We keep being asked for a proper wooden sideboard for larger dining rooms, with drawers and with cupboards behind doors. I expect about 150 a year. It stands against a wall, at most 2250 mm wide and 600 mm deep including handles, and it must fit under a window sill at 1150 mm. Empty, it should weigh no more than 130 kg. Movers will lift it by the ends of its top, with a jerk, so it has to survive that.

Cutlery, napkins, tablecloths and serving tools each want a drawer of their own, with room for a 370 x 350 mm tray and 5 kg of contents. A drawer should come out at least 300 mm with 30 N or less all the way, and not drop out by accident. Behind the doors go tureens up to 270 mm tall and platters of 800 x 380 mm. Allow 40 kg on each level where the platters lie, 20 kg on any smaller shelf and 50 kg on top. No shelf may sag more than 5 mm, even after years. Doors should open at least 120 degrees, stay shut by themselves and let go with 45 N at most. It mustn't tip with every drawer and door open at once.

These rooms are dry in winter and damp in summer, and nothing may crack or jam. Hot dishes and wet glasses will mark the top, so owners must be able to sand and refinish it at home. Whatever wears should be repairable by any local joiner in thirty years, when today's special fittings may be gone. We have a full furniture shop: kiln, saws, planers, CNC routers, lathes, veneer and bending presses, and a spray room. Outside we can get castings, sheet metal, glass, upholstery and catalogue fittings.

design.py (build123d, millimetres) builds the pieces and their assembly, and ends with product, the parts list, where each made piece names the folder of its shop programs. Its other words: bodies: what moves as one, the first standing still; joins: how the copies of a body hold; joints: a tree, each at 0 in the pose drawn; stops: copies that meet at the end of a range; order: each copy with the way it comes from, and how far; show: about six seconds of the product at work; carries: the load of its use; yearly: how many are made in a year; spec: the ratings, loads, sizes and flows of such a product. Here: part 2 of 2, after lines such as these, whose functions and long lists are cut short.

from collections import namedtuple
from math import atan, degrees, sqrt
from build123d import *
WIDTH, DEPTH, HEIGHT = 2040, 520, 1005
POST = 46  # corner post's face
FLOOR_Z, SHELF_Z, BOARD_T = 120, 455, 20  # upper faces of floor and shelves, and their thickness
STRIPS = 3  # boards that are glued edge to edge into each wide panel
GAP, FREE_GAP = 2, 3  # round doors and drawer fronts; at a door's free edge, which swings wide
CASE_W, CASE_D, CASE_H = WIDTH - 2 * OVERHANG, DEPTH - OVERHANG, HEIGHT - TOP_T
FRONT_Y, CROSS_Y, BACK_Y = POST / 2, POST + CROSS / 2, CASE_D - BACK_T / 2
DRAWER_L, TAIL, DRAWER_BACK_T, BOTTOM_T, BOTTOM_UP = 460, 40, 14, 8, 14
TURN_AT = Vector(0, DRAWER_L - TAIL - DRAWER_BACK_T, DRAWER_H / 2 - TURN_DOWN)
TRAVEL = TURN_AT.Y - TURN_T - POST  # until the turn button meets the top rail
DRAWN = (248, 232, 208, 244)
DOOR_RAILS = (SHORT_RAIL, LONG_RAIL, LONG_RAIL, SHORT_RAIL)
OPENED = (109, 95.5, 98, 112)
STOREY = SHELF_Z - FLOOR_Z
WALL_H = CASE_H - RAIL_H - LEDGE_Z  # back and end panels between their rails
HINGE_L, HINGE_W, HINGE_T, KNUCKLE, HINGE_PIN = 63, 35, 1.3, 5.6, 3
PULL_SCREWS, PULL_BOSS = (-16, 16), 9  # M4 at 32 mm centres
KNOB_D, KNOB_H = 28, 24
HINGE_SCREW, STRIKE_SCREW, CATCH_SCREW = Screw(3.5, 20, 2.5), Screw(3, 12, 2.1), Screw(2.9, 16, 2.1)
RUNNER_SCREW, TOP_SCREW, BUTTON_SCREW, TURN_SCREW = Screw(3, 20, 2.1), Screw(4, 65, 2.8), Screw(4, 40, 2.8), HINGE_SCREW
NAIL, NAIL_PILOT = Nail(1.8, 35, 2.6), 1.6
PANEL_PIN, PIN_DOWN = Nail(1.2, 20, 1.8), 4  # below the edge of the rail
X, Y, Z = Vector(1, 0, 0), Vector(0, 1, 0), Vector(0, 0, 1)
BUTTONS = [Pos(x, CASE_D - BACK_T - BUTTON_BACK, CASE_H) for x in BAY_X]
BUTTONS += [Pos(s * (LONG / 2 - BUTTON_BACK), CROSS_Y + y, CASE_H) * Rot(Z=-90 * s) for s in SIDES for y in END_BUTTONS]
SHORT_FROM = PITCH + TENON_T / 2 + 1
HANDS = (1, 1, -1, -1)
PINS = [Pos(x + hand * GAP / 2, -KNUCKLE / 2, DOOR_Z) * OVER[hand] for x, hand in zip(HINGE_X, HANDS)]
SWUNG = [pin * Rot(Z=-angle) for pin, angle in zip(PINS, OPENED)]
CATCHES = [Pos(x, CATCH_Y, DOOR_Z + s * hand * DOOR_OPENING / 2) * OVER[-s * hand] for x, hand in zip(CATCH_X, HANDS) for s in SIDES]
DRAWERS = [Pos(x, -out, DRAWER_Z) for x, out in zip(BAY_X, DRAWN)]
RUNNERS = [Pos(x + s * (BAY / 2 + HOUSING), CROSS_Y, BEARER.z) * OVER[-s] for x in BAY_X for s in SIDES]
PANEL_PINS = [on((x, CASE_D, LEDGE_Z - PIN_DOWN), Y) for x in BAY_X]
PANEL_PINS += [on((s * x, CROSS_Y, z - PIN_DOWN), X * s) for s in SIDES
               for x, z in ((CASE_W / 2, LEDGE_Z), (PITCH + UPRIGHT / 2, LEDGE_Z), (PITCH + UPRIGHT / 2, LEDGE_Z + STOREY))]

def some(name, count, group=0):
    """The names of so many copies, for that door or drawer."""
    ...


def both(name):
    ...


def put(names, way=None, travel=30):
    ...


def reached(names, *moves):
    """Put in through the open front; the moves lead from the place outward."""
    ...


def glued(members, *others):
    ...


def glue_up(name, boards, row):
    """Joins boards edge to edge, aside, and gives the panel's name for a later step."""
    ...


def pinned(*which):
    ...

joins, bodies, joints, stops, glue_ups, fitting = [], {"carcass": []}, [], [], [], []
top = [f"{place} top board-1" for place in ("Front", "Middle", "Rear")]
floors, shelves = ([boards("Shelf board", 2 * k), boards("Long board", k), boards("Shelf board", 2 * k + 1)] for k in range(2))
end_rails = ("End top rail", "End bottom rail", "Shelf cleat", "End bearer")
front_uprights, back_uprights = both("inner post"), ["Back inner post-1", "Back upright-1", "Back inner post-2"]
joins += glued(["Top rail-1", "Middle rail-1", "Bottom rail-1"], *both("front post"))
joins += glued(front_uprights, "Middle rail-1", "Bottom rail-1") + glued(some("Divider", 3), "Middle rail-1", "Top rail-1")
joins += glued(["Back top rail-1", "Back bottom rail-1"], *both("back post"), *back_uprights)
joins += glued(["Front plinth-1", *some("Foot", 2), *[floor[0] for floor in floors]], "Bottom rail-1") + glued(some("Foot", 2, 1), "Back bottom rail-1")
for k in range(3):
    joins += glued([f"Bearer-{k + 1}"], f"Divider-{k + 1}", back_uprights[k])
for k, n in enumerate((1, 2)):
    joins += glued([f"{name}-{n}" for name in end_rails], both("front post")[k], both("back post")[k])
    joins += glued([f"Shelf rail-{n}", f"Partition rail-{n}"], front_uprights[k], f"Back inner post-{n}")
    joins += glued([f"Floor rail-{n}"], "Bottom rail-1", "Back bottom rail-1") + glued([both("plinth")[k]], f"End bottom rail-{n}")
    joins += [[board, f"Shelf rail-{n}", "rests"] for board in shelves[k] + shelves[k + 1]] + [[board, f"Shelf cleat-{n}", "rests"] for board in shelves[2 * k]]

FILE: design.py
# Drawers
for k, out in enumerate(DRAWN):
    name = f"drawer {k + 1}"
    front, left, right, back, pull = (f"{piece}-{k + 1}" for piece in ("Drawer front", "Left drawer side", "Right drawer side", "Drawer back", "Cup pull"))
    bottom, latch, turn, screw = some("Drawer bottom board", STRIPS, k), f"turn button {k + 1}", f"Turn button-{k + 1}", f"Turn button screw-{k + 1}"
    bodies.update({name: [front, left, right, back, *bottom, pull, *some("Pull screw", 2, k), screw], latch: [turn]})
    joins += glued([left, right], front, back) + glued(bottom[:1], front)
    joints += [{"name": name, "type": "slide", "on": "carcass", "moves": name, "at": tuple(DRAWERS[k].position), "axis": (0, -1, 0), "range": [-out, TRAVEL - out]},
               {"name": latch, "type": "hinge", "on": name, "moves": latch, "at": tuple(DRAWERS[k].position + TURN_AT), "axis": (0, 1, 0), "holds_by": [turn, back]}]
    stops += [{"joint": name, "at": -out, "between": [front, f"Runner-{2 * k + 1}"]}, {"joint": name, "at": TRAVEL - out, "between": [turn, "Top rail-1"]}]
    steps = [put(front), put(pull, -Y), put(some("Pull screw", 2, k), Y), put(left, -X), put(back, X), put(right, X),
             put(glue_up(name + " bottom", bottom, Y), Y, DRAWER_L)]
    over_the_front = [(0, -40, 0), (0, 0, -40), (0, -TRAVEL + 50, 0), (0, 0, 150)]
    fitting += [{"group": name, "steps": steps}, put("@" + name, -Y, DRAWER_L - out + 10), {"put": [turn], "path": over_the_front}, {"put": [screw], "path": over_the_front}]

# Doors
OUTER_SWING = round(180 + 2 * degrees(atan(KNUCKLE / 2 / (POST + GAP / 2))), 1)  # the door's face meets the corner post

MIDDLE_SWING = 165  # the door's face meets the knob of its shut neighbour
SWINGS = (OUTER_SWING, MIDDLE_SWING, MIDDLE_SWING, OUTER_SWING)
for k, angle in enumerate(OPENED):
    name, n, outside, outer = f"door {k + 1}", k // 2 + 1, k in (0, 3), 1 if k < 2 else 4
    size = "Short" if outside else "Long"
    hung, free = f"Hinge stile-{k + 1}", f"Lock stile-{n}" if outside else both("meeting stile")[n - 1]
    rails, panel = [f"{size} door rail {hand}-{n}" for hand in "AB"], some("Outer door board" if outside else "Middle door board", STRIPS, n - 1)
    knob, screw, strikes, leaves = f"Knob-{k + 1}", f"Knob screw-{k + 1}", some("Strike plate", 2, k), some("Hinge moving leaf", 2, k)
    bodies[name] = [hung, free, *rails, *panel, knob, screw, *strikes, *leaves, *some("Strike screw", 4, k), *some("Door screw", 6, k), f"Panel pin-{len(PANEL_PINS) + k + 1}"]
    joins += glued(rails, hung, free)
    caught = [strikes[0], f"Catch magnet-{2 * k + 1}"]  # two magnets hold it shut; open, it stays by its plumb axis
    joints.append({"name": name, "type": "hinge", "on": "carcass", "moves": name, "at": tuple(PINS[k].position), "axis": (0, 0, -HANDS[k]),
                   "range": [-angle, SWINGS[k] - angle], "holds_by": caught, **({} if outside else {"after": {f"door {outer}": -OPENED[outer - 1]}})})
    wide_open = [hung, both("front post")[n - 1] if outside else f"Knob-{outer}"]
    stops += [{"joint": name, "at": -angle, "between": caught}, {"joint": name, "at": SWINGS[k] - angle, "between": wide_open}]
    along, inward = Plane(SWUNG[k]).x_dir, Plane(SWUNG[k]).y_dir
    steps = [put(hung), put(rails, along), put(glue_up(name + " panel", panel, along), along, DOOR_RAILS[k] + 50), put(free, along),
             *pinned(len(PANEL_PINS) + k), put(knob, -inward), put(screw, inward, 40), put(strikes, inward), put(some("Strike screw", 4, k), inward),
             put(leaves + some("Hinge fixed leaf", 2, k), -along), put(some("Door screw", 6, k), -along)]
    fitting += [{"group": name, "steps": steps}, put("@" + name, -Y), reached(some("Post screw", 6, k), X * HANDS[k] * 80)]


def end_frame(k):
    steps = [put(both("back post")[k]), put([f"{name}-{k + 1}" for name in end_rails], -Y),
             put(glue_up(f"end panel {k + 1}", some("End board", STRIPS, k), Y), -Y, CASE_D), put(both("front post")[k], -Y), *pinned(4 + 3 * k)]
    return {"group": f"end {k + 1}", "steps": steps}


def partition(k):
    """Glued up on the front frame, which lies on its face."""
    return [put([f"Shelf rail-{k + 1}", f"Partition rail-{k + 1}", f"Bearer-{2 * k + 1}"], Y),
            put(glue_up(f"upper partition panel {k + 1}", some("Partition board", STRIPS, k + 2), Y), Y, CASE_D), put(f"Back inner post-{k + 1}", Y), *pinned(6 + 3 * k)]


def tilted_in(k, s):
    """A short shelf goes in through its door, with its outer end raised."""
    shelf = glue_up(f"shelf {k + 1}", shelves[k], Y)
    return {**reached([shelf], X * s * 20), "turn": {"at": (s * SHORT_FROM, CROSS_Y, SHELF_Z), "axis": (0, -s, 0), "angle": 30}}

carcass = [  # each stage is clamped square and left to cure before the next; the maker sands and oils afterwards
    # the two ends, and the front frame between them, are glued flat on the bench
    end_frame(0), end_frame(1),
    {"group": "front frame", "steps": [put("Middle rail-1"), put(front_uprights, -Z), put(some("Divider", 3), Z), put("Top rail-1", Z)]},
    # one partition after the other, with the long shelf dry between them; the back top rail, put on dry, spaces their posts
    {"group": "partitions", "steps": [put("@front frame"), *partition(0), put(glue_up("shelf 2", shelves[1], Y), X, 100), *partition(1),
                                      put("Bearer-2", Y), put("Back upright-1", Y)]},
    # the base frame; each floor is glued in the front rebate, with clamps from the rail's face to its free rear edge
    put("Bottom rail-1"), put(some("Floor rail", 2), Y), put("Back bottom rail-1", Y), put(some("Foot", 4), -Z),
    *[put(glue_up(f"lower partition panel {k + 1}", some("Partition board", STRIPS, k), Y), Z, 50) for k in range(2)], *pinned(5, 8),
    *[put(glue_up(f"floor {k + 1}", floor, Y), Z, STOREY) for k, floor in enumerate(floors)],
    # the partitions go down on the base, over their lower panels
    put("@partitions", Z, STOREY),
    *[put(glue_up(f"back panel {k + 1}", some("Back board", STRIPS, k), X), Z, WALL_H + 50) for k in range(4)],
    put("Back top rail-1", Z), *pinned(*range(4)),
    # each end goes onto the five long rails
    put("@end 1", -X, 50), put("@end 2", X, 50), tilted_in(0, -1), tilted_in(2, 1),
    # plinth, runners, top and catches
    put("Front plinth-1", -Y), put(some("Nail", 8), -Y, 40),
    put("Left plinth-1", -X), put(some("Nail", 2, 4), -X, 40), put("Right plinth-1", X), put(some("Nail", 2, 5), X, 40),
    reached(some("Runner", 8)[::2], X * 20), reached(some("Runner", 8)[1::2], X * -20),
    *[put(some("Runner screw", 3, k), Plane(runner).x_dir) for k, runner in enumerate(RUNNERS)],
    put(glue_up("top", top, Y), Z),  # the maker moulds its edge after gluing, not board by board
    put(some("Top screw", 4), -Z, 70),  # with a stubby driver, in the drawer openings
    *[reached([f"Button-{k + 1}"], Plane(button).y_dir * -50, Z * -60) for k, button in enumerate(BUTTONS)],
    reached(some("Button screw", len(BUTTONS)), Z * -70),  # with a long driver, from the cupboards
    *[put([f"Catch housing-{k + 1}", f"Catch magnet-{k + 1}"], -Y, 50) for k in range(8)],
    *[put(some("Catch screw", 2, k), Plane(catch).z_dir) for k, catch in enumerate(CATCHES)]]

TEAK = ["Front top board", "Middle top board", "Rear top board", "Button", "Left front post", "Right front post", "Left back post",
        "Right back post", "Top rail", "Middle rail", "Bottom rail", "Left inner post", "Right inner post", "Divider", "Back top rail",
        "Back bottom rail", "Back upright", "Back inner post", *end_rails, "Bearer", "Partition rail", "Shelf rail", "Floor rail", "Foot",
        "Back board", "End board", "Partition board", "Long board", "Rear long board", "Shelf board", "Rear shelf board",
        "Front plinth", "Left plinth", "Right plinth",
        "Drawer front", "Left drawer side", "Right drawer side", "Drawer back", "Drawer bottom board", "Turn button",
        "Hinge stile", "Lock stile", "Left meeting stile", "Right meeting stile", "Short door rail A", "Short door rail B",
        "Long door rail A", "Long door rail B", "Outer door board", "Middle door board"]
WOOD_SCREWS = {"Door screw": (HINGE_SCREW, "brass"), "Post screw": (HINGE_SCREW, "brass"), "Strike screw": (STRIKE_SCREW, "blackened steel"),
               "Runner screw": (RUNNER_SCREW, "brass"), "Top screw": (TOP_SCREW, "brass"), "Button screw": (BUTTON_SCREW, "brass"),
               "Turn button screw": (TURN_SCREW, "brass")}
HINGE = {"bought": "brass butt hinge 63 x 35 x 1.3, 3 screws a leaf, 7 kg a pair", "material": "brass", "finish": "brass"}
CATCH = "magnetic catch 46 x 14, 2 kg"  # two to a door; they let go lightly enough even when the strikes' paint has worn off
PEWTER = {"material": "zinc", "finish": "#5f6365 paint"}
shut = {joint["name"]: joint["range"][0] for joint in joints if "range" in joint}

product = {
    "name": "Teak sideboard with four drawers and four doors",
    "yearly": 150,
    "pieces": {
        **{name: {"folder": name.lower().replace(" ", "_"), "material": "teak", "finish": "teak"} for name in TEAK},
        "Cup pull": {"bought": "cup pull 88 x 40, two M4 at 32 mm centres", **PEWTER, "grams": 55,
                     "threads": [{"male": False, "d": 4, "pitch": 0.7, "from": [x, 0, 0], "to": [x, 0, PULL_BOSS - 1]} for x in PULL_SCREWS]},
        "Knob": {"bought": "cabinet knob 28 x 24, M4", **PEWTER, "grams": 40,
                 "threads": [{"male": False, "d": 4, "pitch": 0.7, "from": [0, 0, 0], "to": [0, 0, KNOB_H / 2]}]},
        "Hinge fixed leaf": {**HINGE, "grams": 19.7},
        "Hinge moving leaf": {**HINGE, "grams": 14},
        "Catch housing": {"bought": CATCH, "material": "ABS", "finish": "#4a3524 plastic", "grams": 3.3},
        "Catch magnet": {"bought": CATCH, "material": "ferrite magnet between mild steel poles", "finish": "zinc steel", "grams": 11.1},
        "Strike plate": {"bought": "painted strike plate 50 x 12 x 1.2 for a magnetic catch", "material": "mild steel", "finish": "#3b3632 paint", "grams": 5},
        "Runner": {"bought": "PTFE sheet 10 mm, cut to 454 x 17 and drilled", "material": "PTFE", "finish": "#e6e4de plastic", "grams": 169},
        **{name: {"bought": f"WOOD {screw.d}x{screw.l}", "finish": finish} for name, (screw, finish) in WOOD_SCREWS.items()},
        "Catch screw": {"bought": f"TAPPING {CATCH_SCREW.d}x{CATCH_SCREW.l}", "finish": "blackened steel"},  # pan heads, which bear on the slotted ears
        "Pull screw": {"bought": "ISO7045 M4x25"},
        "Knob screw": {"bought": "ISO7045 M4x35", "finish": "blackened steel"},
        **{name: {"bought": f"nail {nail.d} x {nail.l}, lost head {nail.head}, steel", "material": "mild steel wire", "finish": "blackened steel", "grams": grams}
           for name, nail, grams in (("Nail", NAIL, 0.7), ("Panel pin", PANEL_PIN, 0.2))},
    },
    "bodies": bodies,
    "joins": joins,
    "joints": joints,
    "stops": stops,
    "order": glue_ups + carcass + fitting,
    "show": [{"move": {name: to for name, to in shut.items() if name != "door 3"}, "seconds": 1.5},
             {"move": {"door 3": shut["door 3"]}, "seconds": 1},  # it laps its partner, so it shuts last and opens first
             {"move": {"drawer 2": TRAVEL - DRAWN[1], "door 3": 0}, "seconds": 1.5},
             {"move": dict.fromkeys(shut, 0), "seconds": 2}],
    "carries": [{"on": top, "newtons": 500}, {"on": shelves[1], "newtons": 400}, {"on": shelves[0], "newtons": 200},
                {"on": floors[1], "newtons": 400}, {"on": some("Drawer bottom board", STRIPS), "newtons": 50}],
    "spec": {"size": [None, None, HEIGHT], "grams": 101000},
}
